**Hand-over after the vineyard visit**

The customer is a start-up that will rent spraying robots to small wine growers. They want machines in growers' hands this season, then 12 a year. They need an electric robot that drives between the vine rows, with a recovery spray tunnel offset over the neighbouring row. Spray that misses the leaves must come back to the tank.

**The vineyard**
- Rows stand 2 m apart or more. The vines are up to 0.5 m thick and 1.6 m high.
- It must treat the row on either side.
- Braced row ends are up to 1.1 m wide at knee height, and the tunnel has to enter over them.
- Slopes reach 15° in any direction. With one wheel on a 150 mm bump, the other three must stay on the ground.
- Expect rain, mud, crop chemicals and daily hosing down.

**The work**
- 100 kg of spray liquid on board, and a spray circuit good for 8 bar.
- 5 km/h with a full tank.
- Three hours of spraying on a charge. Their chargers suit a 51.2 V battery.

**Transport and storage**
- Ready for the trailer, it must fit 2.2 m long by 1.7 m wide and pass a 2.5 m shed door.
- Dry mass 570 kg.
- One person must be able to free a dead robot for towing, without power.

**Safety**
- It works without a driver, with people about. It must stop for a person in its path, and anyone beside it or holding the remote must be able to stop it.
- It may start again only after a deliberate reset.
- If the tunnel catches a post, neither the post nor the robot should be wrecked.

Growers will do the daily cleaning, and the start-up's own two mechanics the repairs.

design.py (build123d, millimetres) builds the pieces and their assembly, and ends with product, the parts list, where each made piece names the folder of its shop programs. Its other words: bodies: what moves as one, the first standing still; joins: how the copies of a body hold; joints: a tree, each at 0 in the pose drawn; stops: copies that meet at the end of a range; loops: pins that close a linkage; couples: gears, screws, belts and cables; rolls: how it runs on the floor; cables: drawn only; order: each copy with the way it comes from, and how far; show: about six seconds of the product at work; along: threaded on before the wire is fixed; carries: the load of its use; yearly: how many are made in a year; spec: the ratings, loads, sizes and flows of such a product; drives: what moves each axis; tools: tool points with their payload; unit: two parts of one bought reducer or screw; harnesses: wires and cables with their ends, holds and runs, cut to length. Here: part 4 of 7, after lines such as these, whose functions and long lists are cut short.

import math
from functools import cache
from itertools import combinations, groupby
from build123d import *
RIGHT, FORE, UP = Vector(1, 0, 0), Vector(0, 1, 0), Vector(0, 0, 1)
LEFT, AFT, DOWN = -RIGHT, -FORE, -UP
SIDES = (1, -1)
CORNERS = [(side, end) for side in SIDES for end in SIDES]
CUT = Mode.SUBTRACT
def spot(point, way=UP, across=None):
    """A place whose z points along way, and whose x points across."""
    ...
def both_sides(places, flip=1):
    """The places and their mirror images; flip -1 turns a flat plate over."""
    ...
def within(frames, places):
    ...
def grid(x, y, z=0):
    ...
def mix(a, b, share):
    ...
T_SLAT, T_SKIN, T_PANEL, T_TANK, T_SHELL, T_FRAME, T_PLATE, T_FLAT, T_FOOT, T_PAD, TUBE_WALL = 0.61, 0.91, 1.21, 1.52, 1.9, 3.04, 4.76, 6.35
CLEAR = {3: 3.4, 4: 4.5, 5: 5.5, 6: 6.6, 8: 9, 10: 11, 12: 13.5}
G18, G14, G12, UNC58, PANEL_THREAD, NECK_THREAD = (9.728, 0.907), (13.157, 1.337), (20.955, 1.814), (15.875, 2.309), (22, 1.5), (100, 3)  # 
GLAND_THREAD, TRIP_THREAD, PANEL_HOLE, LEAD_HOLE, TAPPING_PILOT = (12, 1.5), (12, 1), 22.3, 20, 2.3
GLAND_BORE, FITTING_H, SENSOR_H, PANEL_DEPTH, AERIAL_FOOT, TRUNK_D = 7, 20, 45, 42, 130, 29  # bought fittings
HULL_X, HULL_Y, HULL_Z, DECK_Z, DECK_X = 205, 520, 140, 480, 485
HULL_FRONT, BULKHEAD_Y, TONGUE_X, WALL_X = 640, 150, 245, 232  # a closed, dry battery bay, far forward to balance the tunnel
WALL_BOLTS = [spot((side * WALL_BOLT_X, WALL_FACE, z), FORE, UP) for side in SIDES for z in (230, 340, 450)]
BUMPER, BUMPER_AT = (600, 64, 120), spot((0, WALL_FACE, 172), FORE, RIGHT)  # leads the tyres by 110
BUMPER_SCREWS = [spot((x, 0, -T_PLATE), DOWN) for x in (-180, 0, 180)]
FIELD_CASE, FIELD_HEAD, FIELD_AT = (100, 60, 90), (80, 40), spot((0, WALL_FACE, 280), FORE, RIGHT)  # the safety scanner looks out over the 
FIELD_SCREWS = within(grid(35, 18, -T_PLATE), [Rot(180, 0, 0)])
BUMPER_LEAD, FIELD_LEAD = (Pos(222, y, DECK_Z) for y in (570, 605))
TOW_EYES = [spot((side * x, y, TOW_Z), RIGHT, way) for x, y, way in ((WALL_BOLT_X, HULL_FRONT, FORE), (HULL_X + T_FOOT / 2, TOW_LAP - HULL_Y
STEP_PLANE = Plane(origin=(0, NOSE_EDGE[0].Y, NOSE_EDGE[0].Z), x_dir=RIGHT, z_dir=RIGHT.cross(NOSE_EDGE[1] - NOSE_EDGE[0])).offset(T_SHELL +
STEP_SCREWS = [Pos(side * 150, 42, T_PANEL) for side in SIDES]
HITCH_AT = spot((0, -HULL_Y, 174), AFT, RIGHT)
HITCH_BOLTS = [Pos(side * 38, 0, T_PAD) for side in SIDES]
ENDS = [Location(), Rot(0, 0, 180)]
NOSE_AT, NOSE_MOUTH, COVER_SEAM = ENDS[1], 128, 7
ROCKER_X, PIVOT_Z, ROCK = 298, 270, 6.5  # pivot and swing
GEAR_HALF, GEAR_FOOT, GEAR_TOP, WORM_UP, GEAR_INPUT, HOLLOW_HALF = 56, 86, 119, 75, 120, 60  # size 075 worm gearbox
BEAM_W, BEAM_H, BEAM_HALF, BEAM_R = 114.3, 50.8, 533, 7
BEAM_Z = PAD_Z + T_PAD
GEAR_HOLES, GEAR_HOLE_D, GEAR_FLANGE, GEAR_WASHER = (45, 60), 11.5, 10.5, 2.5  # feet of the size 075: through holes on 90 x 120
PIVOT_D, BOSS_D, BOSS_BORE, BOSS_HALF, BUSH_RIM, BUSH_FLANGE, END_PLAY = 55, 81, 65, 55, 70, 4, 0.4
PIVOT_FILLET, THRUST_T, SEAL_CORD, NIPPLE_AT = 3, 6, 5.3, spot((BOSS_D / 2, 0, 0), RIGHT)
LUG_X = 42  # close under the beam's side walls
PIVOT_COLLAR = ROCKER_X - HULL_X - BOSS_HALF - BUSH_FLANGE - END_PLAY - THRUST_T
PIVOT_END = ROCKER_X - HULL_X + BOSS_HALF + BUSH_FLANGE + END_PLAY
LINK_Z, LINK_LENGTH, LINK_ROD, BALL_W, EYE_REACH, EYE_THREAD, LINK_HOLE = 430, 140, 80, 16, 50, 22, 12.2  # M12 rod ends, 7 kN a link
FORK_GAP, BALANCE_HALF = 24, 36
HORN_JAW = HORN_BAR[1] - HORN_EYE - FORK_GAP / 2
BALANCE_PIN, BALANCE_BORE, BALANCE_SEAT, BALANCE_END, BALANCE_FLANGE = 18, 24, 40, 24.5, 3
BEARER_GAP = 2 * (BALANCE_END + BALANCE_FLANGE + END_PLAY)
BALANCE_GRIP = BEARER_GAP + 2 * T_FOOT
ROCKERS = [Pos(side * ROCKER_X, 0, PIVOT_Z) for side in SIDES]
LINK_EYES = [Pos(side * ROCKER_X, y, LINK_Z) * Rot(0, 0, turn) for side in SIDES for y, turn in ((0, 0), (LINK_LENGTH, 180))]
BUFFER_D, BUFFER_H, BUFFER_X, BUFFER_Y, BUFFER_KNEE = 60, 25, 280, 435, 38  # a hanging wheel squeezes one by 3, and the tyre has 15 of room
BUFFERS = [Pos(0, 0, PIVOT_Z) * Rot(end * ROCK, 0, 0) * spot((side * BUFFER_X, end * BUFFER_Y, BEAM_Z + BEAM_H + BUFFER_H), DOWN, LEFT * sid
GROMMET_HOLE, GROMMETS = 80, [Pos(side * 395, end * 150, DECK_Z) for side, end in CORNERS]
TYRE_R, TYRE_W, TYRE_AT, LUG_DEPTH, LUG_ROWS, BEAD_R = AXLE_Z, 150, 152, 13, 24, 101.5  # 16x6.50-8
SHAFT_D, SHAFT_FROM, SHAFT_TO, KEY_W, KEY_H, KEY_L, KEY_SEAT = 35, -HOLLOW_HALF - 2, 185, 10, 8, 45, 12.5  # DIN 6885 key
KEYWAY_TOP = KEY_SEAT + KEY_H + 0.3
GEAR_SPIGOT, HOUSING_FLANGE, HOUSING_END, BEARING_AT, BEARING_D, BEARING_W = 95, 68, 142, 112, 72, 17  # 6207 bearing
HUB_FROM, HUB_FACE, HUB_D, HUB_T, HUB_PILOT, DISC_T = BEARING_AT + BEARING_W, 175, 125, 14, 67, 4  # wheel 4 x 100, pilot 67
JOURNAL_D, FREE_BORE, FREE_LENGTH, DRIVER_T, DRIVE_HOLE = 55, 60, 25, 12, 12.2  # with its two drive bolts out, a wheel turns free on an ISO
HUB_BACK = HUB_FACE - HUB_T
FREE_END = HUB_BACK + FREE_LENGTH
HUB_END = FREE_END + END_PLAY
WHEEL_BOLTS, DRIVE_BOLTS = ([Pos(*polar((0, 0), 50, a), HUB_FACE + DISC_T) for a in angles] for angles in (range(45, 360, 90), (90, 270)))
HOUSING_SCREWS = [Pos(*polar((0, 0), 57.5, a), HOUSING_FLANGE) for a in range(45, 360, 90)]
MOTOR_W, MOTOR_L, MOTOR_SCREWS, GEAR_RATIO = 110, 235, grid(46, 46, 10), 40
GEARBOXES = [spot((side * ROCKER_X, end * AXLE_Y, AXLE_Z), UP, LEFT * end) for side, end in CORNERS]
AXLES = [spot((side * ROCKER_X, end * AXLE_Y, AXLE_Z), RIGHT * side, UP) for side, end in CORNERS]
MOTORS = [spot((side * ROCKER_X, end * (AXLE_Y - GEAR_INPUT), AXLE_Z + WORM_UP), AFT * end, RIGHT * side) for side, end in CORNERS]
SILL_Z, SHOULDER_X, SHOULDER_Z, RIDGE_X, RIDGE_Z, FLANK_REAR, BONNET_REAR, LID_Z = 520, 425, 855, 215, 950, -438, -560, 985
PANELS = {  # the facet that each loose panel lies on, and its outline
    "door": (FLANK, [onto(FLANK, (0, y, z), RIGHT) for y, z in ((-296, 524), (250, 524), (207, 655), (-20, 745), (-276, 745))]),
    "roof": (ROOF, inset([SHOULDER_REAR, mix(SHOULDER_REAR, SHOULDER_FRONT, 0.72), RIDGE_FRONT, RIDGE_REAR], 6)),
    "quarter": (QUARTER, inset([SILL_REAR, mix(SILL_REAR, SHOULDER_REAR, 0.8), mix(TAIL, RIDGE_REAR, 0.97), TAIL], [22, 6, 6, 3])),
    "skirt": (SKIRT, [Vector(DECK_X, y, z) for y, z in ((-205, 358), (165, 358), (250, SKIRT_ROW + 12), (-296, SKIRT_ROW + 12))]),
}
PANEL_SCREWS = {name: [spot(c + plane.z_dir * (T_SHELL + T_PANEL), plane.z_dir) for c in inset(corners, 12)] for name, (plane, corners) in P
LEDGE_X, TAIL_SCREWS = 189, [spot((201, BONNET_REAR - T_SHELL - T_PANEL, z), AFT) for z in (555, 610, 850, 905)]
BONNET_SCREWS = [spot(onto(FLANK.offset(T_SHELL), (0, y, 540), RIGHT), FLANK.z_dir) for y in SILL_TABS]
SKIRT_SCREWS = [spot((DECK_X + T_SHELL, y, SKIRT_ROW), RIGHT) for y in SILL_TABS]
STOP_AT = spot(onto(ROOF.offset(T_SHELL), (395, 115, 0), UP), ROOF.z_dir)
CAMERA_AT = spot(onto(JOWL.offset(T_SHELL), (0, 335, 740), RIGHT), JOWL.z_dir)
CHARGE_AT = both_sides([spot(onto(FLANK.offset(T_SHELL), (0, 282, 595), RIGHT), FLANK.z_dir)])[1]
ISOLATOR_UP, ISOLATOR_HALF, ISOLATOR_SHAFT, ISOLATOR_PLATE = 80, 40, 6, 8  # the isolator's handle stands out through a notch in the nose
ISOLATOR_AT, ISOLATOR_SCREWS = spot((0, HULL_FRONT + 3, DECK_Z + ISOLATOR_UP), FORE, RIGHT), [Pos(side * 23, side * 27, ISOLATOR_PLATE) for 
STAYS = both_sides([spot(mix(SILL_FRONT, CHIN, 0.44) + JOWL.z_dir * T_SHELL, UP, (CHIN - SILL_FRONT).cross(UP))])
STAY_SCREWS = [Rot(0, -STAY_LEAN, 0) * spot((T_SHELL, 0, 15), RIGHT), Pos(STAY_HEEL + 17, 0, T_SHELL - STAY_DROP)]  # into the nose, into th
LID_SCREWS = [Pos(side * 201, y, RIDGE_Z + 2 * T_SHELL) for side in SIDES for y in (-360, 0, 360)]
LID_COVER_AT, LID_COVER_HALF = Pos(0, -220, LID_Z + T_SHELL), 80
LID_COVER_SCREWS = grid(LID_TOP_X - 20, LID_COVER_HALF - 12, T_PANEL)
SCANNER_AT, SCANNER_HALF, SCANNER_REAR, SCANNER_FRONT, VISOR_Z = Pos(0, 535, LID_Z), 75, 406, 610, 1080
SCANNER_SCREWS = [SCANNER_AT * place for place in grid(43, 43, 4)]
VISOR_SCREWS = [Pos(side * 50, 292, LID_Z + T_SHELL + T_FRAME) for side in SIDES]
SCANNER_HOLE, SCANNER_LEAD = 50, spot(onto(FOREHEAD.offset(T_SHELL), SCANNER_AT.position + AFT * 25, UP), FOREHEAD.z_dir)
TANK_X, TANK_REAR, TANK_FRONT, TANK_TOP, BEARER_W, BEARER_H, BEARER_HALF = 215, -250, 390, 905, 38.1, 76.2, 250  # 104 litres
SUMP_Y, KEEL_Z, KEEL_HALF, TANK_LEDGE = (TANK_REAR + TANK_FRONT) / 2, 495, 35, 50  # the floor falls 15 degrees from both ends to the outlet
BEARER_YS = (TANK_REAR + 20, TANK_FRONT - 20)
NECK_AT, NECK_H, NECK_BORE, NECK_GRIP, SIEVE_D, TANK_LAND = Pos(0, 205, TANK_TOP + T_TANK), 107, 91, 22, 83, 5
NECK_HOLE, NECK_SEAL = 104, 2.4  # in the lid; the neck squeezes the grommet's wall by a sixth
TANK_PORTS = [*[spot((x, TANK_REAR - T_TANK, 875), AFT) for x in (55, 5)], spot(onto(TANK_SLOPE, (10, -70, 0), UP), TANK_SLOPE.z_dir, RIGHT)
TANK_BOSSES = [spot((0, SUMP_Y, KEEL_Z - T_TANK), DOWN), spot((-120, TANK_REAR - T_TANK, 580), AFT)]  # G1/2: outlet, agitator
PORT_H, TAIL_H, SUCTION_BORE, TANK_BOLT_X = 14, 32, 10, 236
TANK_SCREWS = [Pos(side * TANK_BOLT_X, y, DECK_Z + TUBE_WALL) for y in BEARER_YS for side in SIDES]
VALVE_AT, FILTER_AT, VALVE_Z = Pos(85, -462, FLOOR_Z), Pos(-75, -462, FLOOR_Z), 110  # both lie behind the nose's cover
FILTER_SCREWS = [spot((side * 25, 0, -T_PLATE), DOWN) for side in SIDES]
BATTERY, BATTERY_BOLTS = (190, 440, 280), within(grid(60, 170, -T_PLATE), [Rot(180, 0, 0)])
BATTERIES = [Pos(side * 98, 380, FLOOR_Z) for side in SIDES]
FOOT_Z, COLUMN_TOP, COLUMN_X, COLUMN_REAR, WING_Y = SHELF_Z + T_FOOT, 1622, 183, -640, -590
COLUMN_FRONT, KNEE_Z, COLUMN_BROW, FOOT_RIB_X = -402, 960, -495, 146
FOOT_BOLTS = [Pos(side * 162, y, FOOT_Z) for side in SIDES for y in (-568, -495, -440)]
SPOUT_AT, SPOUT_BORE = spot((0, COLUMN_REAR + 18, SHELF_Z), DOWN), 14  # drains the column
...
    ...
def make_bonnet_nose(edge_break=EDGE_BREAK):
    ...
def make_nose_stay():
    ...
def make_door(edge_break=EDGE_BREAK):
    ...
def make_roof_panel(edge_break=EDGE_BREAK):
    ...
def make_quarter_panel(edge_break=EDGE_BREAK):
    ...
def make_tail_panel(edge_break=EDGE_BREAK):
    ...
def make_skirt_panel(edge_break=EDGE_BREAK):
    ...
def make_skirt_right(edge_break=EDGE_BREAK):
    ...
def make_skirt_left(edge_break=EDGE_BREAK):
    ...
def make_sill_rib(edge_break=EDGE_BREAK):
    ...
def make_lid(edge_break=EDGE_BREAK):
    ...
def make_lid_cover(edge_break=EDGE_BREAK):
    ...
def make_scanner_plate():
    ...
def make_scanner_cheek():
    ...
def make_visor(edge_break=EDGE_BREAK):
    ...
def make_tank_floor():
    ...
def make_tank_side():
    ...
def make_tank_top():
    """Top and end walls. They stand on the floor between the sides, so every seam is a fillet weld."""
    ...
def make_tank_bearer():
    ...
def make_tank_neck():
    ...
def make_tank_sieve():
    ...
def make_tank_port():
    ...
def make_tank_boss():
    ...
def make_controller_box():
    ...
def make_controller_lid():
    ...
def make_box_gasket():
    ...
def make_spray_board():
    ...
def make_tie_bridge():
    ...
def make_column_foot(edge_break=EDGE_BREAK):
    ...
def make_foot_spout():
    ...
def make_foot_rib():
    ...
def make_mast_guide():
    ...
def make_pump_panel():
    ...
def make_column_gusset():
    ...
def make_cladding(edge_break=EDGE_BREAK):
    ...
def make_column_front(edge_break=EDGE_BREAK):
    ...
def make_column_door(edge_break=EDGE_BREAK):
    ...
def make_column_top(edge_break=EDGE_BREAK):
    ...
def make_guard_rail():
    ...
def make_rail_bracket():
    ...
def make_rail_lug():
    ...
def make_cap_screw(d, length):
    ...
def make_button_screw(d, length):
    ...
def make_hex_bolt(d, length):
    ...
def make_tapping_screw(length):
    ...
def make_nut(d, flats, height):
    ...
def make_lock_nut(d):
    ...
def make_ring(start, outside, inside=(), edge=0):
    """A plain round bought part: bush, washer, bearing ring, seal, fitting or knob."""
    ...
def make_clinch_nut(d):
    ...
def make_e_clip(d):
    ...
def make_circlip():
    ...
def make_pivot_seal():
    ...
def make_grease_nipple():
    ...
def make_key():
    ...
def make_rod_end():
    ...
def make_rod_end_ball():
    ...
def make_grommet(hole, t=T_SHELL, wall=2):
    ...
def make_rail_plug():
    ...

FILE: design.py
def make_tyre():
    half, crown = TYRE_W / 2, TYRE_R - LUG_DEPTH
    def casing(top, wide, foot, shoulder, bead=BEAD_R):
        return outline([(r, z + TYRE_AT, *more) for z, r, *more in symmetric([(foot, bead, 3), (foot, BEAD_R + 16), (wide, 145, 60), (wide, top - shoulder), (wide - shoulder, top)])], Plane.XZ.rotated((0, 0, 6.5)))
    chevron = [(16, 0), (1, 34), (-15, 29), (-4, 0), (-15, -29), (1, -34)]
    blocks = [[(x, side * y) for x, y in ((-20, 42), (6, 42), (2, 84), (-24, 84))] for side in SIDES]
    rows = [Plane(Rot(0, 0, k * 360 / LUG_ROWS) * spot((168, 0, TYRE_AT), RIGHT, FORE)) for k in range(LUG_ROWS)]
    with BuildPart() as tyre:
        extrude([outline(lug, row) for row in rows for lug in (chevron, *blocks)], 40)
        revolve(outline([(r, z + TYRE_AT) for z, r in symmetric([(half, 174), (half, 190), (half - 8, 201), (half - 26, TYRE_R)])], Plane.YZ), Axis.Z, mode=Mode.INTERSECT)
        revolve(casing(crown, half - 3, 62, 10), Axis.Z)
        revolve(casing(crown - 7, half - 10, 52, 6, BEAD_R - 10), Axis.Z, mode=CUT)
    return tyre.part


def make_rim():
    barrel = symmetric([(68, BEAD_R + 17), (62, BEAD_R + 12), (62, BEAD_R), (42, BEAD_R), (32, 88)])
    with BuildPart() as rim:
        revolve(bent([(r, z + TYRE_AT) for z, r in barrel[::-1]], 2, Plane.XZ), Axis.Z)
        revolve(turned(HUB_FACE, [(174, HUB_FACE + DISC_T)], [(HUB_PILOT + 0.1, HUB_FACE + DISC_T)], 0), Axis.Z)
        holes(WHEEL_BOLTS + DRIVE_BOLTS, CLEAR[12])
        bosses([spot((94, 0, TYRE_AT + 36), (-1, 0, 1))], 9, 34)  # valve
    return rim.part

def make_gearbox():
    worm = spot((0, 0, WORM_UP), FORE, RIGHT)
    with BuildPart() as case:
        extrude(oblong(12 - GEAR_FOOT, GEAR_FOOT - 12, 12 - GEAR_FOOT, WORM_UP, 25, Plane.YZ), 32, both=True)
        for side in SIDES:
            cheek = Plane.YZ.offset(side * GEAR_HALF)
            extrude(oblong(-GEAR_FOOT, GEAR_FOOT, -GEAR_FOOT, GEAR_TOP, 4, cheek), -side * 27)
            extrude(oblong(-GEAR_FOOT - 1, GEAR_FOOT + 1, -38, 42, 0, cheek), -side * 9, mode=CUT)
            face = spot((0, 0, 0), RIGHT * side, UP)
            bosses([face], 140, GEAR_HALF)
            bosses([face], GEAR_SPIGOT - 0.05, GEAR_HALF + 3)
            holes(within([face], HOUSING_SCREWS), 8, 30)
        extrude(centred(76, 84, 12, Plane(worm).offset(2 - GEAR_FOOT)), GEAR_FOOT + GEAR_INPUT - 4)
        extrude(centred(MOTOR_W, MOTOR_W, 8, Plane(worm).offset(GEAR_INPUT)), -12)
        extrude(centred(34, 40, 2, Plane.XZ.offset(GEAR_FOOT - 12)), 1.5)  # rating plate
        holes([spot((side * GEAR_HOLES[0], -GEAR_FOOT, z), FORE) for side in SIDES for z in (-60, 84)], GEAR_HOLE_D, 12)
        holes(grid(*GEAR_HOLES, GEAR_TOP), GEAR_HOLE_D)
        extrude([centred(28, 34, 4, Plane(foot)) for foot in grid(*GEAR_HOLES, GEAR_TOP - GEAR_FLANGE)], -37, mode=CUT)
        holes(within([worm * Pos(0, 0, GEAR_INPUT)], MOTOR_SCREWS), 8, 23)
        holes([spot((0, 0, 0), RIGHT)], 50.1, HOLLOW_HALF)
        holes([spot((0, 0, 0), RIGHT)], 124, 16.1)
        bosses([worm * Pos(0, 0, -60.1)], 29.1, GEAR_INPUT + 61, CUT)
        holes([worm * Pos(0, 0, GEAR_INPUT - 32)], 50.1, 8.05)
        holes([worm * Pos(0, 0, -GEAR_FOOT)], 47, 9)
    return case.part


def make_worm_wheel():
    with BuildPart() as wheel:
        revolve(turned(-HOLLOW_HALF, [(50, -16), (120, 16), (50, HOLLOW_HALF)], [(SHAFT_D, HOLLOW_HALF)]), Axis.Z)
        extrude(oblong(0, KEYWAY_TOP, -KEY_W / 2, KEY_W / 2), HOLLOW_HALF, both=True, mode=CUT)
    return wheel.part


def make_worm():
    with BuildPart() as worm:
        revolve(turned(-GEAR_INPUT - 60, [(29, -40), (50, -24), (29, -1)], [(0, -43), (19, -1)]), Axis.Z)
        extrude(oblong(0, 12.3, -3, 3), -43, mode=CUT)
    return worm.part


def make_drive_motor():
    with BuildPart() as motor:
        extrude(centred(MOTOR_W, MOTOR_W, 8), 10)
        extrude(centred(MOTOR_W, MOTOR_W, 50), MOTOR_L)
        for z in (140, 183):  # seams of the brake and encoder covers
            extrude(box_section(MOTOR_W + 2, MOTOR_W + 2, 2, 51, Plane.XY.offset(z)), 1.5, mode=CUT)
        sockets(MOTOR_SOCKETS)
        holes(MOTOR_SCREWS, CLEAR[8])
        revolve(turned(0, [(19.1, 24.9), (60.2, 130.1), (19.1, 215.1)], edge=0), Axis.Z, mode=CUT)
    return motor.part


def make_drive_rotor():
    with BuildPart() as rotor:
        revolve(turned(-40, [(19, 25), (60, 130), (19, 215)]), Axis.Z)
        extrude(oblong(0, 12, -3, 3, 0, Plane.XY.offset(-36)), 30)
    return rotor.part


def make_battery():
    w, length, h = BATTERY
    with BuildPart() as battery:
        extrude(centred(w, length, 6), h)
        extrude(oblong(-34, 68, 0, length / 2 + 34, 3, Plane.XY.offset(100)), 40)
        extrude(box_section(130, length + 68, 10, 14, Plane.XY.offset(60)), 12)  # handle
        split(bisect_by=Plane.XZ.offset(length / 2), keep=Keep.BOTTOM)
        sockets(BATTERY_SOCKETS)
        holes(BATTERY_BOLTS, 8, 20)
    return battery.part


def make_bumper():
    w, h, depth = BUMPER
    with BuildPart() as bumper:
        extrude(outline(symmetric([(h / 2, 0), (h / 2, depth, 24)]), Plane.YZ), w / 2, both=True)
        sockets(BUMPER_SOCKETS)
        holes(BUMPER_SCREWS, 6)
    return bumper.part


def make_safety_scanner():
    w, h, depth = FIELD_CASE
    with BuildPart() as scanner:  # hangs head down
        extrude(centred(w, h, 6), depth)
        bosses([spot((0, h / 2, depth / 2), FORE)], *FIELD_HEAD)
        sockets(FIELD_SOCKETS)
        holes(FIELD_SCREWS, 5)
    return scanner.part


def waterways(table):
    """A bore from each hose tail to the middle of a valve or filter."""
    bosses([spot((0, 0, VALVE_Z), way) for _, _, way in table.values()], SUCTION_BORE, 50, CUT)


def make_drain_valve():
    with BuildPart() as valve:
        revolve(turned(-14, [(PANEL_THREAD[0], 0), (40, 5), (28, VALVE_Z)]), Axis.Z)
        extrude(centred(50, 56, 8, Plane.XY.offset(VALVE_Z)), 25, both=True)
        sockets(VALVE_SOCKETS)
        waterways(VALVE_SOCKETS)
        holes([Location()], SUCTION_BORE + 2, VALVE_Z)
        bosses([spot((0, 15, VALVE_Z), AFT)], 30.1, 50, CUT)
    return valve.part


def make_valve_handle():
    """The lever points where the tank's liquid goes: left to the filter, down to the spout, up for shut."""
    with BuildPart() as plug:
        bosses([spot((0, 14.95, VALVE_Z), AFT)], 30, 50)
        extrude(oblong(-50, 16, VALVE_Z - 9, VALVE_Z + 9, 6, Plane.XZ.offset(35)), 9)
        waterways(VALVE_SOCKETS)
        holes([Pos(0, 0, VALVE_Z)], SUCTION_BORE + 2, 7)
    return plug.part


def make_suction_filter():
    with BuildPart() as strainer:
        extrude(centred(70, 40, 5), 12)
        extrude(centred(16, 40, 3), VALVE_Z)
        extrude(centred(70, 56, 10, Plane.XY.offset(VALVE_Z)), 34, both=True)
        bosses([spot((0, 0, VALVE_Z), AFT)], 62, 108)  # the bowl unscrews toward the cover
        sockets(FILTER_SOCKETS)
        waterways(FILTER_SOCKETS)
        bosses([spot((0, 12, VALVE_Z), AFT)], 54, 116, CUT)
        holes(FILTER_SCREWS, 6)
    return strainer.part


def make_unit(name):
    """A sealed case on a foot plate, with cooling grooves down its sides."""
    (w, length, h), feet, _, table = UNITS[name]
    with BuildPart() as unit:
        extrude(centred(w, length, 5), h)
        if name in DECK_UNITS:
            extrude([oblong(side * w / 2 - 3, side * w / 2 + 3, y - 3, y + 3) for side in SIDES for y in range(15 - length // 2, length // 2 - 12, 12)], h - 8, mode=CUT)
        extrude(centred(2 * feet[0] + 14, 2 * feet[1] + 14, 4), FOOT_T)
        holes(grid(*feet), CLEAR[5], FOOT_T)
        sockets(table)
    return unit.part


def make_power_unit():
    face = spot((0, UNITS["Power unit"][0][1] / 2, ISOLATOR_UP), FORE, RIGHT)
    with BuildPart() as unit:  # the isolator's square socket takes the handle's shaft
        add(make_unit("Power unit"))
        bosses([face], 40, 8)
        extrude(centred(ISOLATOR_SHAFT + 0.2, ISOLATOR_SHAFT + 0.2, 0, Plane(face)), 15, both=True, mode=CUT)
    return unit.part


def make_isolator_handle():
    with BuildPart() as handle:
        extrude(centred(66, 66, 5), ISOLATOR_PLATE)
        bosses([Location()], 60, 26)
        extrude(centred(16, 56, 5), 58)
        holes([spot((0, 16, 46), RIGHT)], 8)  # for a padlock
        extrude(centred(ISOLATOR_SHAFT, ISOLATOR_SHAFT), -135)
        holes(ISOLATOR_SCREWS, CLEAR[4])
    return handle.part


def make_pump(name):
    (w, length, h), feet, _, table = UNITS[name]
    with BuildPart() as pump:
        extrude(centred(2 * feet[0] + 14, 2 * feet[1] + 14, 4), FOOT_T)
        extrude(oblong(-w / 2, w / 2, 25, length / 2, 10), h)
        bosses([spot((0, -length / 2, w / 2 - 5), FORE)], w - 14, length - 60)
        holes(grid(*feet), CLEAR[5], FOOT_T)
        sockets(table)
    return pump.part


def make_actuator_case(length, motor, table):
    """Along x from its foot eye. motor: (x from, x to, y, z, diameter) of the motor that lies beside the tube."""
    since, to, y, z, d = motor
    with BuildPart() as case:
        extrude(oblong(-11, 32, -11, 11, 10), EAR_GAP / 2 - END_PLAY, both=True)
        bosses([spot((21, 0, 0), RIGHT)], 36, length - 21)
        bosses([spot((since, y, z), RIGHT)], d, to - since)
        sockets(table)
        bosses([spot((40, 0, 0), RIGHT)], 20.1, length, CUT)
        holes([Location()], PIN_D)
    return case.part


def make_actuator_rod(length):
    with BuildPart() as rod:
        Cylinder(11, EAR_GAP - 2 * END_PLAY)
        bosses([spot((0, 0, 0), RIGHT)], 20, length)
        Hole(PIN_D / 2)
    return rod.part


def rail_section(play=0):
    half = RAIL_W / 2 + play
    return outline(symmetric([(half, 0), (half, 6), (half - 2.5, 8), (half - 2.5, 10 - play), (half, 12 - play), (half, RAIL_H + play)]), Plane.YZ)


def make_rail():
    with BuildPart() as rail:
        extrude(rail_section(), BAR_HALF, both=True)
        holes(RAIL_HOLES, CLEAR[4])
        bosses(RAIL_HOLES, 7.5, RAIL_H, CUT)
    return rail.part


def make_rail_block():
    with BuildPart() as block:
        extrude(oblong(-BLOCK_W / 2, BLOCK_W / 2, BLOCK_GAP, GUIDE_H, 0, Plane.YZ), BLOCK_L / 2, both=True)
        extrude(rail_section(0.04), BLOCK_L, both=True, mode=CUT)
        holes(grid(*BLOCK_HOLES, GUIDE_H), 6, 8)
    return block.part


def make_shift_motor():
    with BuildPart() as motor:
        extrude(centred(106, 50, 6), 6)
        extrude(centred(72, 60, 14), 56)
        bosses([spot((0, 0, 0), DOWN)], SHIFT_SPIGOT, T_FRAME)
        bosses([spot((30, 0, 34), RIGHT)], 26, 30)
        bosses([spot((56, 0, 34), RIGHT)], 60, 125)
        sockets(SHIFT_SOCKETS)
        holes(SHIFT_SCREWS, CLEAR[5], 6)
        revolve(turned(-5, [(SHIFT_SHOULDER + 0.1, 19.9), (44.2, 36.1)], edge=0), Axis.Z, mode=CUT)
    return motor.part


def make_shift_shaft():
    with BuildPart() as shaft:
        revolve(turned(SHIFT_TIP, [(PINION_BORE - PINION_PLAY, PINION_FROM + PINION_L), (SHIFT_SHOULDER, 20), (44, 36)]), Axis.Z)
        extrude(oblong(0, PINION_KEYWAY[1] - 0.3, 0.02 - PINION_KEYWAY[0] / 2, PINION_KEYWAY[0] / 2 - 0.02, 0, Plane.XY.offset(SHIFT_TIP + 1)), SHIFT_KEY_L)
        blind_threads([spot((0, 0, SHIFT_TIP), DOWN)], *SHIFT_THREAD)
    return shaft.part


def chain_path():
    """Run right out, the upper run sags under its own weight."""
    fixed, moving = ((end * Pos(0, 0, CHAIN_H / 2)).position for end in (CHAIN_FIXED, CHAIN_MOVING))
    loop = CHAIN_LOOP_X - CHAIN_R
    sag = [(fixed.X - 30, fixed.Z, 300), (mix(fixed.X, loop, 0.5), fixed.Z - CHAIN_SAG, 5000)]
    return [(fixed.X, fixed.Z), *sag, (loop, fixed.Z + 6, CHAIN_R), (loop, moving.Z, CHAIN_R), (moving.X, moving.Z)]


def make_energy_chain():
    path = chain_path()
    band = lambda half: [bent(way, half, Plane.XZ) for way in (path, path[::-1])]
    line = Plane.XZ.location * Wire(rounded_path(path, False))
    links = round(line.length / CHAIN_LINK)
    with BuildPart() as chain:
        extrude(band(CHAIN_H / 2), CHAIN_W / 2, both=True)
        extrude(band(CHAIN_H / 2 - 2.5), CHAIN_W / 2 - 4, both=True, mode=CUT)
        with Locations(*[spot(line @ ((k + 0.5) / links), FORE, line % ((k + 0.5) / links)) for k in range(links)]):
            Box(CHAIN_LINK / 2, CHAIN_H + 6, CHAIN_W - 10, mode=CUT)
    return chain.part


def make_chain_end():
    with BuildPart() as end:
        extrude(outline([(0, 0), (20, 0), (20, CHAIN_FOOT), (7, CHAIN_FOOT), (3, CHAIN_H), (0, CHAIN_H)], Plane.XZ), CHAIN_W / 2, both=True)
        extrude(oblong(0, 20, 4 - CHAIN_W / 2, CHAIN_W / 2 - 4, 0, Plane.XY.offset(CHAIN_FOOT)), CHAIN_H, mode=CUT)
        extrude(oblong(0, 20, -13, 13, 0, Plane.XY.offset(1)), CHAIN_H, mode=CUT)
        holes(CHAIN_SCREWS, 4)
    return end.part


def make_fan_case():
    with BuildPart() as case:
        revolve(turned(0, [(FAN_FLANGE, 3), (FAN_BORE + 6, 26), (FAN_BORE + 9, 29), (FAN_BORE + 6, 52), (FAN_BORE + 9, 55), (FAN_BORE + 6, FAN_H - 3), (FAN_FLANGE, FAN_H)], [(FAN_BORE, FAN_H)], 0), Axis.Z)
        revolve(turned(42, [(76, FAN_H)], edge=0), Axis.Z)
        for r in range(45, 88, 9):  # finger guard
            revolve(oblong(r, r + 2, FAN_H - 3, FAN_H, 0, Plane.XZ), Axis.Z)
        extrude([centred(w, h, 0, Plane.XY.offset(FAN_H)) for w, h in ((FAN_BORE + 4, 6), (6, FAN_BORE + 4))], -12)
        revolve(turned(42, [(10.1, 49.9), (40.2, 70.1)], edge=0), Axis.Z, mode=CUT)
        bosses([Rot(0, 0, 30) * screw * Pos(0, 0, FAN_H - 11) for screw in FAN_SCREWS], 8, 6)  # the guard's nuts
        sockets(FAN_SOCKETS)
        holes(FAN_SCREWS, CLEAR[4])
        bosses(FAN_SCREWS, 8, FAN_H, CUT)
        holes(within([FAN_TAB_AT], FAN_TAB_SCREWS), TAPPING_PILOT, 6)
    return case.part


def make_fan_rotor():
    with BuildPart() as rotor:
        revolve(turned(6, [(74, 40), (10, 50), (40, 70)]), Axis.Z)
        with Locations(*[Rot(0, 0, k * 360 / 7) * Pos(60, 0, 23) * Rot(35, 0, 0) for k in range(7)]):
            Box(54, 36, 2)
    return rotor.part


def make_stop_box():
    with BuildPart() as box:
        extrude(centred(STOP_BOX[0], STOP_BOX[2], 4, Plane.XZ), STOP_BOX[1])
        sockets(STOP_SOCKETS)
        holes([spot((STOP_BOX[0] / 2, -STOP_BOX[1] / 2, 0), RIGHT)], PANEL_THREAD[0], 6)
        holes([spot((x, 0, side * z), FORE) for x, z in STOP_BOX_SCREWS for side in SIDES], CLEAR[4], 50)
    return box.part


def drop(size, z):
    return outline([(0, 2.1 * size, size / 4), (-1.6 * size, -size, size - 2), (1.6 * size, -size, size - 2)], Plane.XY.offset(z))


def make_lamp():
    with BuildPart() as lamp:
        extrude(drop(28, 0), 4)
        sockets(LAMP_SOCKETS)
        holes(LAMP_SCREWS, CLEAR[4])
    return lamp.part


def make_lamp_lens():
    with BuildPart() as lens:
        loft([drop(23, 4), drop(13, 22)])
        bosses(LAMP_SCREWS, 9, 20, CUT)
    return lens.part


def make_radome():
    with BuildPart() as dome:
        revolve(outline([(0, 32), (66, 32), (66, 48, 12), (0, 54)], Plane.XZ), Axis.Z)
    return dome.part


def make_aerial():
    with BuildPart() as aerial:
        revolve(turned(-AERIAL_FOOT, [(20, -14), (PANEL_THREAD[0], 0), (30, 15), (22, 555), (24, 575)], edge=0.4), Axis.Z)
        sockets(AERIAL_SOCKETS)
    return aerial.part


def make_antenna_base():
    with BuildPart() as base:
        revolve(outline([(0, STUD_BASE), (50, STUD_BASE), (52, 22), (66, 27), (66, 32), (0, 32)], Plane.XZ), Axis.Z)
        sockets(ANTENNA_SOCKETS)
        holes([Location()], UNC58[0], STUD_TOP + 3)
    return base.part


def make_scanner():
    with BuildPart() as scanner:
        extrude(centred(100, 100, 8), 4)
        revolve(turned(-SOCKET_H, [(SOCKET_D["M12"], 0), (103, 18), (99, 56), (103, 72)], edge=1), Axis.Z)
        holes(within([SCANNER_AT.inverse()], SCANNER_SCREWS), CLEAR[5], 4)
    return scanner.part


def make_nozzle():
    with BuildPart() as nozzle:
        revolve(turned(-6, [(G18[0], 0), (17, 20), (12, 26)], [(5, 23), (1, 26)], 0.3), Axis.Z)
        bosses([spot((4, 0, 11), RIGHT)], 12, 10)
        bosses([spot((12, 0, 11), RIGHT)], 19, 11)  # cap of the anti-drip diaphragm
    return nozzle.part


def make_drain_plug():
    with BuildPart() as plug:  # DIN 908, G1/2, on its sealing ring
        revolve(turned(-12.5, [(G12[0], 0), (26, 5.5)]), Axis.Z)
        extrude(hexagon(10, 5.5), -7.5, mode=CUT)
    return plug.part


def make_strainer(tails):
    with BuildPart() as strainer:
        extrude(centred(30, 60, 8), 3)
        revolve(turned(-57.5, [(30, 0), (36, 26)], edge=2), Axis.Z)
        bosses([Pos(0, y) for y in tails], SOCKET_D["fitting"], STRAINER_TOP)
        holes(STRAINER_SCREWS, CLEAR[4])
        holes([Pos(0, y) for y in tails], 7, 60)
    return strainer.part


# ======== Places of the copies that several lines share
PIVOTS = [spot((side * HULL_X, 0, PIVOT_Z), RIGHT * side) for side in SIDES]
KEEPERS, PIVOT_CAPS = within(AXLES, [Pos(0, 0, HUB_END), spot((0, 0, SHAFT_FROM), DOWN)]), within(PIVOTS, [Pos(0, 0, PIVOT_END)])
ROCKER_BOSSES, ROCKER_BUSHES = within(ROCKERS, [spot((0, 0, 0), RIGHT, DOWN)]), within(ROCKERS, [spot((side * BOSS_HALF, 0, 0), RIGHT * side) for side in SIDES])
GEAR_FEET = within(within(GEARBOXES, grid(*GEAR_HOLES, GEAR_TOP - GEAR_FLANGE)), [spot((0, 0, 0), DOWN, FORE)])
PUSH_FRAMES = within([CROWN], ENDS)
PUSH_FEET = within(PUSH_FRAMES, [spot((PUSH_BASE, PUSH_Y, PUSH_Z), AFT, RIGHT)])
PUSH_TIPS = within(PUSH_FRAMES, [spot((ROOT_X - EAR_REACH, PUSH_Y, PUSH_Z), AFT, LEFT)])
EARS = [Pos(0, 0, side * (EAR_GAP + T_PLATE) / 2) for side in SIDES]
CLEVIS_PINS = within(LIFT_EYES, [Pos(0, 0, -CLEVIS_GRIP / 2)]) + within(PUSH_FEET + PUSH_TIPS, [spot((0, 0, CLEVIS_GRIP / 2), DOWN, RIGHT)])
SHEAVE_PINS = [BAR * spot((side * BAR_HALF, -BAR_W / 2, 0), FORE, UP) for side in SIDES]
HINGES = [CROWN * spot((side * HINGE[0], 0, HINGE[1]), FORE, UP) for side in SIDES]
FANS, STOP_BOXES = legs(DUCT_Y, FAN_AT), [Pos(2 * SHIFT, DUCT_REAR, 0) * p for p in both_sides([STOP_BOX_AT], -1)]
STOP_BOX_SEATS = [Pos(2 * SHIFT, DUCT_REAR, 0) * p for p in both_sides([STOP_BOX_AT * spot((x, 0, z), AFT) for x, z in STOP_BOX_SCREWS])]
SLOTS = [face * Pos(x, 0, 0) * turn for face, turn in zip(legs(SLOT_Y, DUCT_FACE), ENDS) for x in SLOT_XS]
SPRAY_BARS = legs(SPRAY_Y, DUCT_FACE * Pos(0, 0, SPRAY_W / 2))
STRAINERS, REAR_STRAINERS = ([Pos(2 * SHIFT + side * x, y, GRATE_Z + T_SHELL / 2) for side in SIDES] for x, y in PICKUPS)
SPRAY_INLETS = within(SPRAY_BARS, [spot((SPRAY_TO, 0, 0), RIGHT)])
GRATE_FIXINGS, TROUGH_DRAINS = within(legs(LEG_Y, Pos(0, 0, GRATE_Z)), GRATE_SCREWS), legs(TROUGH_DRAIN_Y, TROUGH_DRAIN)
ROPE_ANCHORS = [spot(Vector(x + side * ANCHOR_X, ROPE_Y, z) + way * ANCHOR_RISE, RIGHT * side, way)
                for x, z, way in ((0, BAR_TOP + GUIDE_H, DOWN), (2 * SHIFT, CARRIAGE_TOP, UP)) for side in SIDES]
BONNET_STOPS, CAMERAS = both_sides([STOP_AT]), both_sides([CAMERA_AT])


def panel_places(name):
    return both_sides([PANELS[name][0].offset(T_SHELL + T_PANEL / 2).location], -1)


def raised(places, z):
    return within(places, [Pos(0, 0, z)])


def copies(piece, places):
    return [place * piece for place in places]


def behind(screws, grip):
    """The places of the nuts at the far side of what these screws pass through."""
    return within(screws, [spot((0, 0, -grip), DOWN)])


def bonnet_nuts(k):
    """In the right side, or in the left."""
    panels = [screw for name in ("door", "roof", "quarter") for screw in PANEL_SCREWS[name]]
    return [both_sides([nut])[k] for nut in behind(panels + TAIL_SCREWS, T_PANEL + T_SHELL) + behind(LID_SCREWS[:3], 2 * T_SHELL)]


BALANCE, BALANCE_HEAD = Pos(0, 0, LINK_Z), spot((0, 0, LINK_Z + BALANCE_GRIP / 2), DOWN, AFT)
BAR_BOLTS, HORN_BOLTS = raised(LINK_EYES[::2], FORK_GAP / 2 + T_FOOT), raised(LINK_EYES[1::2], FORK_GAP / 2 + HORN_JAW)
GUARD = Pos(0, GUARD_Y, GUARD_Z)
GUARD_HEADS = both_sides(within([Pos(GUARD_JOINT + T_PLATE, 0, GUARD_Z)], GUARD_BOLTS))
PANEL_NUTS = raised([*BONNET_STOPS, *CAMERAS, CHARGE_AT, RESET_AT, JOG_AT], -T_SHELL - 5) + raised([AERIAL_AT], -T_FRAME - 5) + raised([VALVE_AT], -T_PLATE - 5)
CLINCH_NUTS = {  # by thread and by the sheet that they are pressed into
    4: {"Deck-1": behind(both_sides(PANEL_SCREWS["skirt"][2:]), T_PANEL + T_SHELL + T_FRAME),
        "Lid-1": behind(VISOR_SCREWS, T_FRAME + T_SHELL) + behind(within([LID_COVER_AT], LID_COVER_SCREWS), T_PANEL + T_SHELL),
        "Isolator bracket-1": behind(within([ISOLATOR_AT], ISOLATOR_SCREWS), ISOLATOR_PLATE + T_FRAME),
        **{f"Grate rest-{k}": behind([screw], 2 * T_SHELL) for k, screw in enumerate(GRATE_FIXINGS, 1)},
        "Hull nose-1": behind(within([NOSE_AT * STEP_PLANE.location], STEP_SCREWS), T_PANEL + T_TANK + T_SHELL),
        "Cladding-1": behind(COLUMN_DOOR_SCREWS + COLUMN_LATCH_SCREWS, 2 * T_SHELL),
        "Boom-1": behind(CAP_SCREWS, T_TANK + T_FRAME) + behind(within(LAMPS, LAMP_SCREWS), 4 + T_FRAME),
        **{sheet: nuts for k, hand in enumerate(("right", "left")) for sheet, nuts in (
            (f"Bonnet side {hand}-1", bonnet_nuts(k)),
            (f"Skirt {hand}-1", behind([both_sides([screw])[k] for screw in PANEL_SCREWS["skirt"][:2]], T_PANEL + T_SHELL)),
            (f"Hood-{k + 1}", behind(within([FANS[k]], FAN_SCREWS), 3 + T_PANEL)),
            (f"Rear gable-{k + 1}", behind(STOP_BOX_SEATS[2 * k:2 * k + 2], T_PANEL)),
            (f"Grate-{k + 1}", behind(within([STRAINERS[k], REAR_STRAINERS[k]], STRAINER_SCREWS), 3 + T_SHELL)))}},
    5: {"Deck-1": behind([p for name in DECK_UNITS for p in UNIT_SCREWS[name]], FOOT_T + T_FRAME),
        "Pump panel-1": behind(COLUMN_SCREWS, FOOT_T + T_FRAME),
        "Scanner plate-1": behind(SCANNER_SCREWS, FOOT_T + T_FRAME),
        "Crown tray-1": behind(UNIT_SCREWS["Valve block"] + UNIT_SCREWS["Tunnel node"], FOOT_T + T_FRAME),
        "Boom-1": behind(within([PINION_AT], MESH_SCREWS), T_FLAT + T_FRAME),
        "Bar front-1": behind(within([RACK_AT], RACK_SCREWS), RACK_W + T_FRAME)},
    6: {"Deck-1": behind(TANK_SCREWS, TUBE_WALL + T_FRAME) + behind(within(STAYS, STAY_SCREWS[1:]) + both_sides(BONNET_SCREWS + SKIRT_SCREWS), T_SHELL + T_FRAME),
        "Bonnet nose-1": behind(within(STAYS, STAY_SCREWS[:1]), 2 * T_SHELL)},
}
NUT_SEATS = {d: [(sheet, nut) for sheet, nuts in sheets.items() for nut in nuts] for d, sheets in CLINCH_NUTS.items()}


if __name__ == "__main__":
    assembly = Compound(children=[
        Location() * make_hull(),  # Hull-1
        Location() * make_rear_wall(),  # Rear wall-1
        Location() * make_bulkhead(),  # Bulkhead-1
        *copies(make_hull_flange(), within([Pos(0, HULL_FRONT - T_FOOT / 2, 0)], ENDS)),  # Hull flange
        Location() * make_front_wall(),  # Front wall-1
        *copies(make_hex_bolt(8, 16), WALL_BOLTS),  # Wall bolt
        BUMPER_AT * make_bumper(),  # Bumper-1
        *copies(make_cap_screw(6, 12), within([BUMPER_AT], BUMPER_SCREWS)),  # Bumper screw
        FIELD_AT * make_safety_scanner(),  # Safety scanner-1
        *copies(make_cap_screw(5, 12), within([FIELD_AT], FIELD_SCREWS)),  # Safety scanner screw

        *copies(make_grommet(LEAD_HOLE, T_FRAME), [BUMPER_LEAD, FIELD_LEAD]),  # Bumper grommet
        *copies(make_tow_eye(), TOW_EYES),  # Tow eye
        Location() * make_shelf(),  # Shelf-1
        Location() * make_deck(),  # Deck-1
        *copies(make_clinch_nut(4), [nut for _, nut in NUT_SEATS[4]]),  # Clinch nut M4
        *copies(make_clinch_nut(5), [nut for _, nut in NUT_SEATS[5]]),  # Clinch nut M5
        *copies(make_clinch_nut(6), [nut for _, nut in NUT_SEATS[6]]),  # Clinch nut M6
        NOSE_AT * make_hull_nose(),  # Hull nose-1
        NOSE_AT * make_nose_cover(),  # Nose cover-1
        NOSE_AT * STEP_PLANE.location * make_step_plate(),  # Step plate-1
        *copies(make_button_screw(4, 8), within([NOSE_AT * STEP_PLANE.location], STEP_SCREWS)),  # Step screw
        HITCH_AT * make_hitch_plate(),  # Hitch plate-1
        *copies(make_hex_bolt(12, 35), within([HITCH_AT], HITCH_BOLTS)),  # Hitch bolt
        *copies(make_lock_nut(12), behind(within([HITCH_AT], HITCH_BOLTS), T_PAD + T_PLATE)),  # Hitch nut
        spot((0, 0, PIVOT_Z), RIGHT, UP) * make_cross_tube(),  # Cross tube-1
        *copies(make_pivot_pin(), PIVOTS),  # Pivot pin
        *copies(make_thrust_ring(), raised(PIVOTS, PIVOT_COLLAR)),  # Thrust ring
        *copies(make_pivot_cap(), PIVOT_CAPS),  # Pivot cap
        *copies(make_buffer_seat(), BUFFERS),  # Buffer seat
        *copies(make_buffer_knee(), within(BUFFERS, [Pos(0, side * BUFFER_KNEE) for side in SIDES])),  # Buffer knee
        *copies(make_ring(-10, [(10, 0), (BUFFER_D, BUFFER_H)], edge=0.5), BUFFERS),  # Buffer
        *copies(make_ring(-T_FRAME - 2, [(GROMMET_HOLE + 4, -T_FRAME), (GROMMET_HOLE, 0), (GROMMET_HOLE + 10, 2)], [(GROMMET_HOLE - 8, 2)]), GROMMETS),  # Deck grommet
        *copies(make_balance_bearer(), [BALANCE * Pos(0, 0, side * (BEARER_GAP + T_FOOT) / 2) for side in SIDES]),  # Balance bearer
        *copies(make_balance_bar(), [BALANCE * Pos(0, 0, side * (FORK_GAP + T_FOOT) / 2) for side in SIDES]),  # Balance bar
        BALANCE * make_balance_boss(),  # Balance boss-1
        *copies(make_ring(-17, [(BALANCE_BORE + 0.05, 0), (30, BALANCE_FLANGE)], [(BALANCE_PIN, BALANCE_FLANGE)], 0.5), [BALANCE * spot((0, 0, side * BALANCE_END), UP * side) for side in SIDES]),  # Balance bush
        BALANCE_HEAD * make_balance_pin(),  # Balance pin-1
        BALANCE_HEAD * Pos(0, 0, BALANCE_GRIP + END_PLAY) * make_e_clip(BALANCE_PIN),  # Balance clip-1
        *copies(make_link_spacer(), within(LINK_EYES, [spot((0, 0, side * BALL_W / 2), UP * side) for side in SIDES])),  # Link spacer
        *copies(make_rod_end(), LINK_EYES),  # Rod end
        *copies(make_rod_end_ball(), LINK_EYES),  # Rod end ball
        *copies(make_hex_bolt(12, 60), BAR_BOLTS),  # Link bolt
        *copies(make_lock_nut(12), behind(BAR_BOLTS, FORK_GAP + 2 * T_FOOT)),  # Link lock nut
        *copies(make_hex_bolt(12, 50), HORN_BOLTS),  # Horn bolt
        *copies(make_ring(-LINK_ROD, [(12, 0)], edge=0.5), [spot((side * ROCKER_X, (LINK_LENGTH + LINK_ROD) / 2, LINK_Z), FORE) for side in SIDES]),  # Link rod
        *copies(make_nut(12, 18, 6), within(LINK_EYES, [spot((0, EYE_REACH, 0), FORE, RIGHT)])),  # Link nut
        *copies(make_rocker_beam(), raised(ROCKERS, BEAM_Z + BEAM_H / 2)),  # Rocker beam
        *copies(make_beam_cap(), within(ROCKERS, [spot((0, end * BEAM_HALF, BEAM_Z + BEAM_H / 2), FORE * end, RIGHT) for end in SIDES])),  # Beam cap
        *copies(make_gearbox_pad(), raised(GEARBOXES, GEAR_TOP)),  # Gearbox pad
        *copies(make_rocker_lug(), within(ROCKERS, [spot((side * LUG_X, 0, 0), RIGHT, FORE) for side in SIDES])),  # Rocker lug
        *copies(make_rocker_boss(), ROCKER_BOSSES),  # Rocker boss
        *copies(make_grease_nipple(), within(ROCKER_BOSSES, [NIPPLE_AT])),  # Grease nipple
        *copies(make_ring(-31, [(BOSS_BORE + 0.06, 0), (BUSH_RIM, BUSH_FLANGE)], [(PIVOT_D, BUSH_FLANGE)], 0.5), ROCKER_BUSHES),  # Rocker bush
        *copies(make_pivot_seal(), raised(ROCKER_BUSHES, (BUSH_FLANGE + END_PLAY) / 2)),  # Pivot seal
        *copies(make_link_horn(), within(ROCKERS, [Pos(0, LINK_LENGTH, BEAM_Z + BEAM_H)])),  # Link horn
        *copies(make_gearbox(), GEARBOXES),  # Gearbox
        *copies(make_ring(0, [(16.6, GEAR_WASHER)], [(10.7, GEAR_WASHER)]), GEAR_FEET),  # Gearbox washer
        *copies(make_hex_bolt(10, 25), raised(GEAR_FEET, GEAR_WASHER)),  # Gearbox screw
        *copies(make_ring(0, [(47, 5)], edge=1), within(GEARBOXES, [spot((0, 9 - GEAR_FOOT, WORM_UP), AFT)])),  # Worm cap
        *copies(make_worm_wheel(), AXLES),  # Worm wheel
        *copies(make_worm(), MOTORS),  # Worm
        *copies(make_drive_motor(), MOTORS),  # Drive motor
        *copies(make_drive_rotor(), MOTORS),  # Drive rotor
        *copies(make_cap_screw(8, 20), within(MOTORS, MOTOR_SCREWS)),  # Motor screw
        *copies(make_bearing_housing(), AXLES),  # Bearing housing
        *copies(make_cap_screw(8, 25), within(AXLES, HOUSING_SCREWS)),  # Housing screw
        *copies(make_ring(0, [(53, BEARING_W)], [(SHAFT_D, BEARING_W)], 1), raised(AXLES, BEARING_AT)),  # Bearing inner
        *copies(make_ring(0, [(BEARING_D, BEARING_W)], [(53.1, BEARING_W)], 1), raised(AXLES, BEARING_AT)),  # Bearing outer
        *copies(make_ring(0, [(BEARING_D + 0.3, 8)], [(55, 2), (66, 8)]), raised(AXLES, HOUSING_END - 9)),  # Shaft seal
        *copies(make_circlip(), raised(AXLES, BEARING_AT)),  # Bearing circlip
        *copies(make_wheel_shaft(), AXLES),  # Wheel shaft
        *copies(make_key(), within(AXLES, [Pos(KEY_SEAT, 0, SHAFT_TO - KEY_L), Pos(KEY_SEAT, 0, SHAFT_FROM)])),  # Key
        *copies(make_wheel_hub(), AXLES),  # Wheel hub
        *copies(make_wheel_flange(), AXLES),  # Wheel flange
        *copies(make_ring(HUB_BACK, [(FREE_BORE + 0.06, FREE_END)], [(JOURNAL_D + 0.08, FREE_END)], 0.5), AXLES),  # Wheel bush
        *copies(make_keeper(), KEEPERS),  # Keeper
        *copies(make_ring(0, [(19.5, 2)], [(13, 2)]), raised(KEEPERS + PIVOT_CAPS, T_FLAT)),  # Lock washer
        *copies(make_hex_bolt(12, 25), raised(KEEPERS + PIVOT_CAPS, T_FLAT + 2)),  # Keeper bolt
        *copies(make_rim(), AXLES),  # Rim
        *copies(make_tyre(), [axle * Pos(0, 0, TYRE_AT) * Rot(90 - 90 * side, 0, 0) * Pos(0, 0, -TYRE_AT) for axle, (side, _) in zip(AXLES, CORNERS)]),  # Tyre
        *copies(make_hex_bolt(12, 16), within(AXLES, WHEEL_BOLTS)),  # Wheel bolt
        *copies(make_hex_bolt(12, 30), within(AXLES, DRIVE_BOLTS)),  # Drive bolt
        *copies(make_battery(), BATTERIES),  # Battery
        *copies(make_hex_bolt(8, 16), within(BATTERIES, BATTERY_BOLTS)),  # Battery bolt
        *copies(make_unit("Motor controller"), UNITS["Motor controller"][2]),  # Motor controller
        *copies(make_power_unit(), UNITS["Power unit"][2]),  # Power unit
        ISOLATOR_AT * make_isolator_bracket(),  # Isolator bracket-1
        ISOLATOR_AT * make_isolator_handle(),  # Isolator handle-1
        *copies(make_button_screw(4, 16), within([ISOLATOR_AT], ISOLATOR_SCREWS)),  # Isolator screw
        *copies(make_unit("Computer"), UNITS["Computer"][2]),  # Computer
        *copies(make_unit("Converter"), UNITS["Converter"][2]),  # Converter
        *copies(make_unit("Safety relay"), UNITS["Safety relay"][2]),  # Safety relay
        *copies(make_cap_screw(5, 10), [p for name in DECK_UNITS for p in UNIT_SCREWS[name]]),  # Deck screw
        *copies(make_unit("Axis driver"), UNITS["Axis driver"][2]),  # Axis driver
        *copies(make_pump("Pump"), UNITS["Pump"][2]),  # Pump
        *copies(make_pump("Return pump"), UNITS["Return pump"][2]),  # Return pump
        *copies(make_cap_screw(5, 10), COLUMN_SCREWS),  # Column screw
        BOX_AT * make_controller_box(),  # Controller box-1
        BOX_AT * make_controller_lid(),  # Controller lid-1
        BOX_AT * Pos(0, 0, BOX[2]) * make_box_gasket(),  # Box gasket-1
        BOX_AT * BOARD_AT * make_spray_board(),  # Spray board-1
        *copies(make_tapping_screw(9.5), within([BOX_AT * BOARD_AT], grid(*BOARD_HOLES, BOARD[2]))),  # Board screw
        *copies(make_tapping_screw(16), within([BOX_AT], BOX_LID_SCREWS)),  # Box screw
        *copies(make_ring(-8, [(GLAND_THREAD[0], 0), (17, 5), (15, 20)], [(GLAND_BORE, 20)], 0.5), within([BOX_AT], BOX_GLANDS)),  # Box gland
        *copies(make_nut(GLAND_THREAD[0], 15, 4), raised(within([BOX_AT], BOX_GLANDS), -BOX_WALL - 4)),  # Gland nut
        Location() * make_tank_floor(),  # Tank floor-1
        *copies(make_tank_side(), [Pos(side * (TANK_X + T_TANK / 2), SUMP_Y, 0) for side in SIDES]),  # Tank side
        Location() * make_tank_top(),  # Tank top-1
        *copies(make_tank_bearer(), [Pos(0, y, DECK_Z + BEARER_H / 2) for y in BEARER_YS]),  # Tank bearer
        *copies(make_cap_screw(6, 12), TANK_SCREWS),  # Tank screw
        NECK_AT * make_tank_neck(),  # Tank neck-1
        NECK_AT * Pos(0, 0, NECK_H) * make_ring(-18, [(116, 5), (50, 12)], [(NECK_THREAD[0], 0), (0, 12)], 2),  # Tank cap-1
        NECK_AT * make_tank_sieve(),  # Tank sieve-1
        Pos(0, NECK_AT.position.Y, LID_Z + T_SHELL) * make_grommet(NECK_HOLE, wall=NECK_SEAL),  # Neck grommet-1
        *copies(make_tank_port(), TANK_PORTS),  # Tank port
        *copies(make_tank_boss(), TANK_BOSSES + TROUGH_DRAINS),  # Tank boss
        TANK_BOSSES[0] * Pos(0, 0, PORT_H) * make_ring(-12, [(G12[0], 0), (27, 8), (22, TAIL_H)], [(SUCTION_BORE, TAIL_H)], 0.5),  # Sump fitting-1
        TANK_BOSSES[1] * Pos(0, 0, PORT_H) * make_ring(-70, [(17, -12), (G12[0], 0), (27, 8), (16, TAIL_H)], [(10, -30), (1.6, -24), (6, TAIL_H)], 0.5),  # Agitator-1
        VALVE_AT * make_drain_valve(),  # Drain valve-1
        VALVE_AT * make_valve_handle(),  # Valve handle-1
        FILTER_AT * make_suction_filter(),  # Suction filter-1
        *copies(make_cap_screw(6, 12), within([FILTER_AT], FILTER_SCREWS)),  # Filter screw
        *copies(make_ring(-8, [(G14[0], 0), (18, 7), (16, FITTING_H)], [(7, FITTING_H)], 0.5), raised(TANK_PORTS[:2], PORT_H)),  # Tank fitting
        TANK_PORTS[2] * Pos(0, 0, PORT_H) * make_ring(-10, [(G14[0], 0), (22, 35), (10, SENSOR_H)], edge=0.5),  # Level sensor-1
        *copies(make_tie_bridge(), [place for _, place in BRIDGES.values()]),  # Tie bridge
        Location() * make_bonnet_side_right(),  # Bonnet side right-1
        Location() * make_bonnet_side_left(),  # Bonnet side left-1
        Location() * make_bonnet_nose(),  # Bonnet nose-1
        *copies(make_button_screw(6, 10), both_sides(BONNET_SCREWS)),  # Bonnet screw
        *copies(make_nose_stay(), STAYS),  # Nose stay
        *copies(make_button_screw(6, 10), within(STAYS, STAY_SCREWS)),  # Nose stay screw
        *copies(make_door(), panel_places("door")),  # Door
        *copies(make_button_screw(4, 6), both_sides(PANEL_SCREWS["door"])),  # Door screw
        *copies(make_roof_panel(), panel_places("roof")),  # Roof panel
        *copies(make_button_screw(4, 6), both_sides(PANEL_SCREWS["roof"])),  # Roof panel screw
        *copies(make_quarter_panel(), panel_places("quarter")),  # Quarter panel
        *copies(make_button_screw(4, 6), both_sides(PANEL_SCREWS["quarter"])),  # Quarter panel screw
        *copies(make_tail_panel(), within([Pos(0, BONNET_REAR - T_SHELL - T_PANEL / 2, 0)], ENDS)),  # Tail panel
        *copies(make_button_screw(4, 6), both_sides(TAIL_SCREWS)),  # Tail screw
        Location() * make_skirt_right(),  # Skirt right-1
        Location() * make_skirt_left(),  # Skirt left-1
        *copies(make_sill_rib(), ENDS),  # Sill rib
        *copies(make_button_screw(6, 10), both_sides(SKIRT_SCREWS)),  # Skirt screw
        *copies(make_skirt_panel(), panel_places("skirt")),  # Skirt panel
        *copies(make_button_screw(4, 8), both_sides(PANEL_SCREWS["skirt"])),  # Skirt panel screw
        Location() * make_lid(),  # Lid-1
        *copies(make_button_screw(4, 8), LID_SCREWS),  # Lid screw
        LID_COVER_AT * make_lid_cover(),  # Lid cover-1
        *copies(make_button_screw(4, 6), within([LID_COVER_AT], LID_COVER_SCREWS)),  # Lid cover screw
        Location() * make_scanner_plate(),  # Scanner plate-1
        *copies(make_scanner_cheek(), [Pos(side * (SCANNER_HALF + T_FRAME / 2), 0, 0) for side in SIDES]),  # Scanner cheek
        SCANNER_AT * make_scanner(),  # Scanner-1
        SCANNER_LEAD * make_grommet(SCANNER_HOLE),  # Scanner grommet-1
        *copies(make_cap_screw(5, 10), SCANNER_SCREWS),  # Scanner screw
        Location() * make_visor(),  # Visor-1
        *copies(make_button_screw(4, 8), VISOR_SCREWS),  # Visor screw
        *copies(make_ring(-PANEL_DEPTH, [(14, -32), (PANEL_THREAD[0], 0), (30, 10), (22, 20), (40, 34)], edge=2), BONNET_STOPS),  # Bonnet stop
        *copies(make_ring(-PANEL_DEPTH, [(14, -32), (PANEL_THREAD[0], 0), (46, 26), (32, 36)], edge=3), CAMERAS),  # Camera
        CHARGE_AT * make_ring(-PANEL_DEPTH, [(PANEL_THREAD[0], 0), (64, 8), (54, 34)], edge=3),  # Charging socket-1
        RESET_AT * make_ring(-PANEL_DEPTH, [(14, -32), (PANEL_THREAD[0], 0), (30, 10), (22, 16)], edge=2),  # Reset button-1
        JOG_AT * make_ring(-PANEL_DEPTH, [(10, -32), (PANEL_THREAD[0], 0), (30, 8), (40, 28)], edge=2),  # Lift switch-1
        *copies(make_nut(PANEL_THREAD[0], 27, 5), PANEL_NUTS),  # Panel nut
        Location() * make_column_foot(),  # Column foot-1
        SPOUT_AT * make_foot_spout(),  # Foot spout-1
        *copies(make_foot_rib(), [Pos(side * FOOT_RIB_X, WING_Y - T_SHELL, FOOT_Z) for side in SIDES]),  # Foot rib
        *copies(make_hex_bolt(12, 30), FOOT_BOLTS),  # Foot bolt
        *copies(make_nut(12, 19, 10), behind(FOOT_BOLTS, 2 * T_FOOT)),  # Foot nut
        Pos(0, MAST_Y, FOOT_Z) * make_mast_guide(),  # Mast guide-1
        Location() * make_pump_panel(),  # Pump panel-1
        *copies(make_column_gusset(), [Pos(side * GUIDE_X, PANEL_Y, FOOT_Z) for side in SIDES]),  # Column gusset
        Location() * make_cladding(),  # Cladding-1
        Location() * make_column_front(),  # Column front-1
        Location() * make_column_top(),  # Column top-1
        Location() * make_column_door(),  # Column door-1
        *copies(make_button_screw(4, 8), COLUMN_DOOR_SCREWS + COLUMN_LATCH_SCREWS),  # Column door screw
        GUARD * make_guard_rail(),  # Guard rail-1
        *copies(make_rail_plug(), both_sides([GUARD * spot(GUARD_PATH[0], (1, 1, 0), UP)])),  # Rail plug
        *copies(make_rail_bracket(), [Pos(side * (GUARD_JOINT + T_PLATE / 2), 0, GUARD_Z) for side in SIDES]),  # Rail bracket
        *copies(make_rail_lug(), [Pos(side * (GUARD_JOINT - T_PLATE / 2), 0, GUARD_Z) for side in SIDES]),  # Rail lug
        *copies(make_hex_bolt(8, 25), GUARD_HEADS),  # Guard bolt
        *copies(make_lock_nut(8), behind(GUARD_HEADS, 2 * T_PLATE)),  # Guard nut
        AERIAL_AT * make_aerial(),  # Aerial-1
        AERIAL_LEAD * make_grommet(LEAD_HOLE),  # Aerial grommet-1
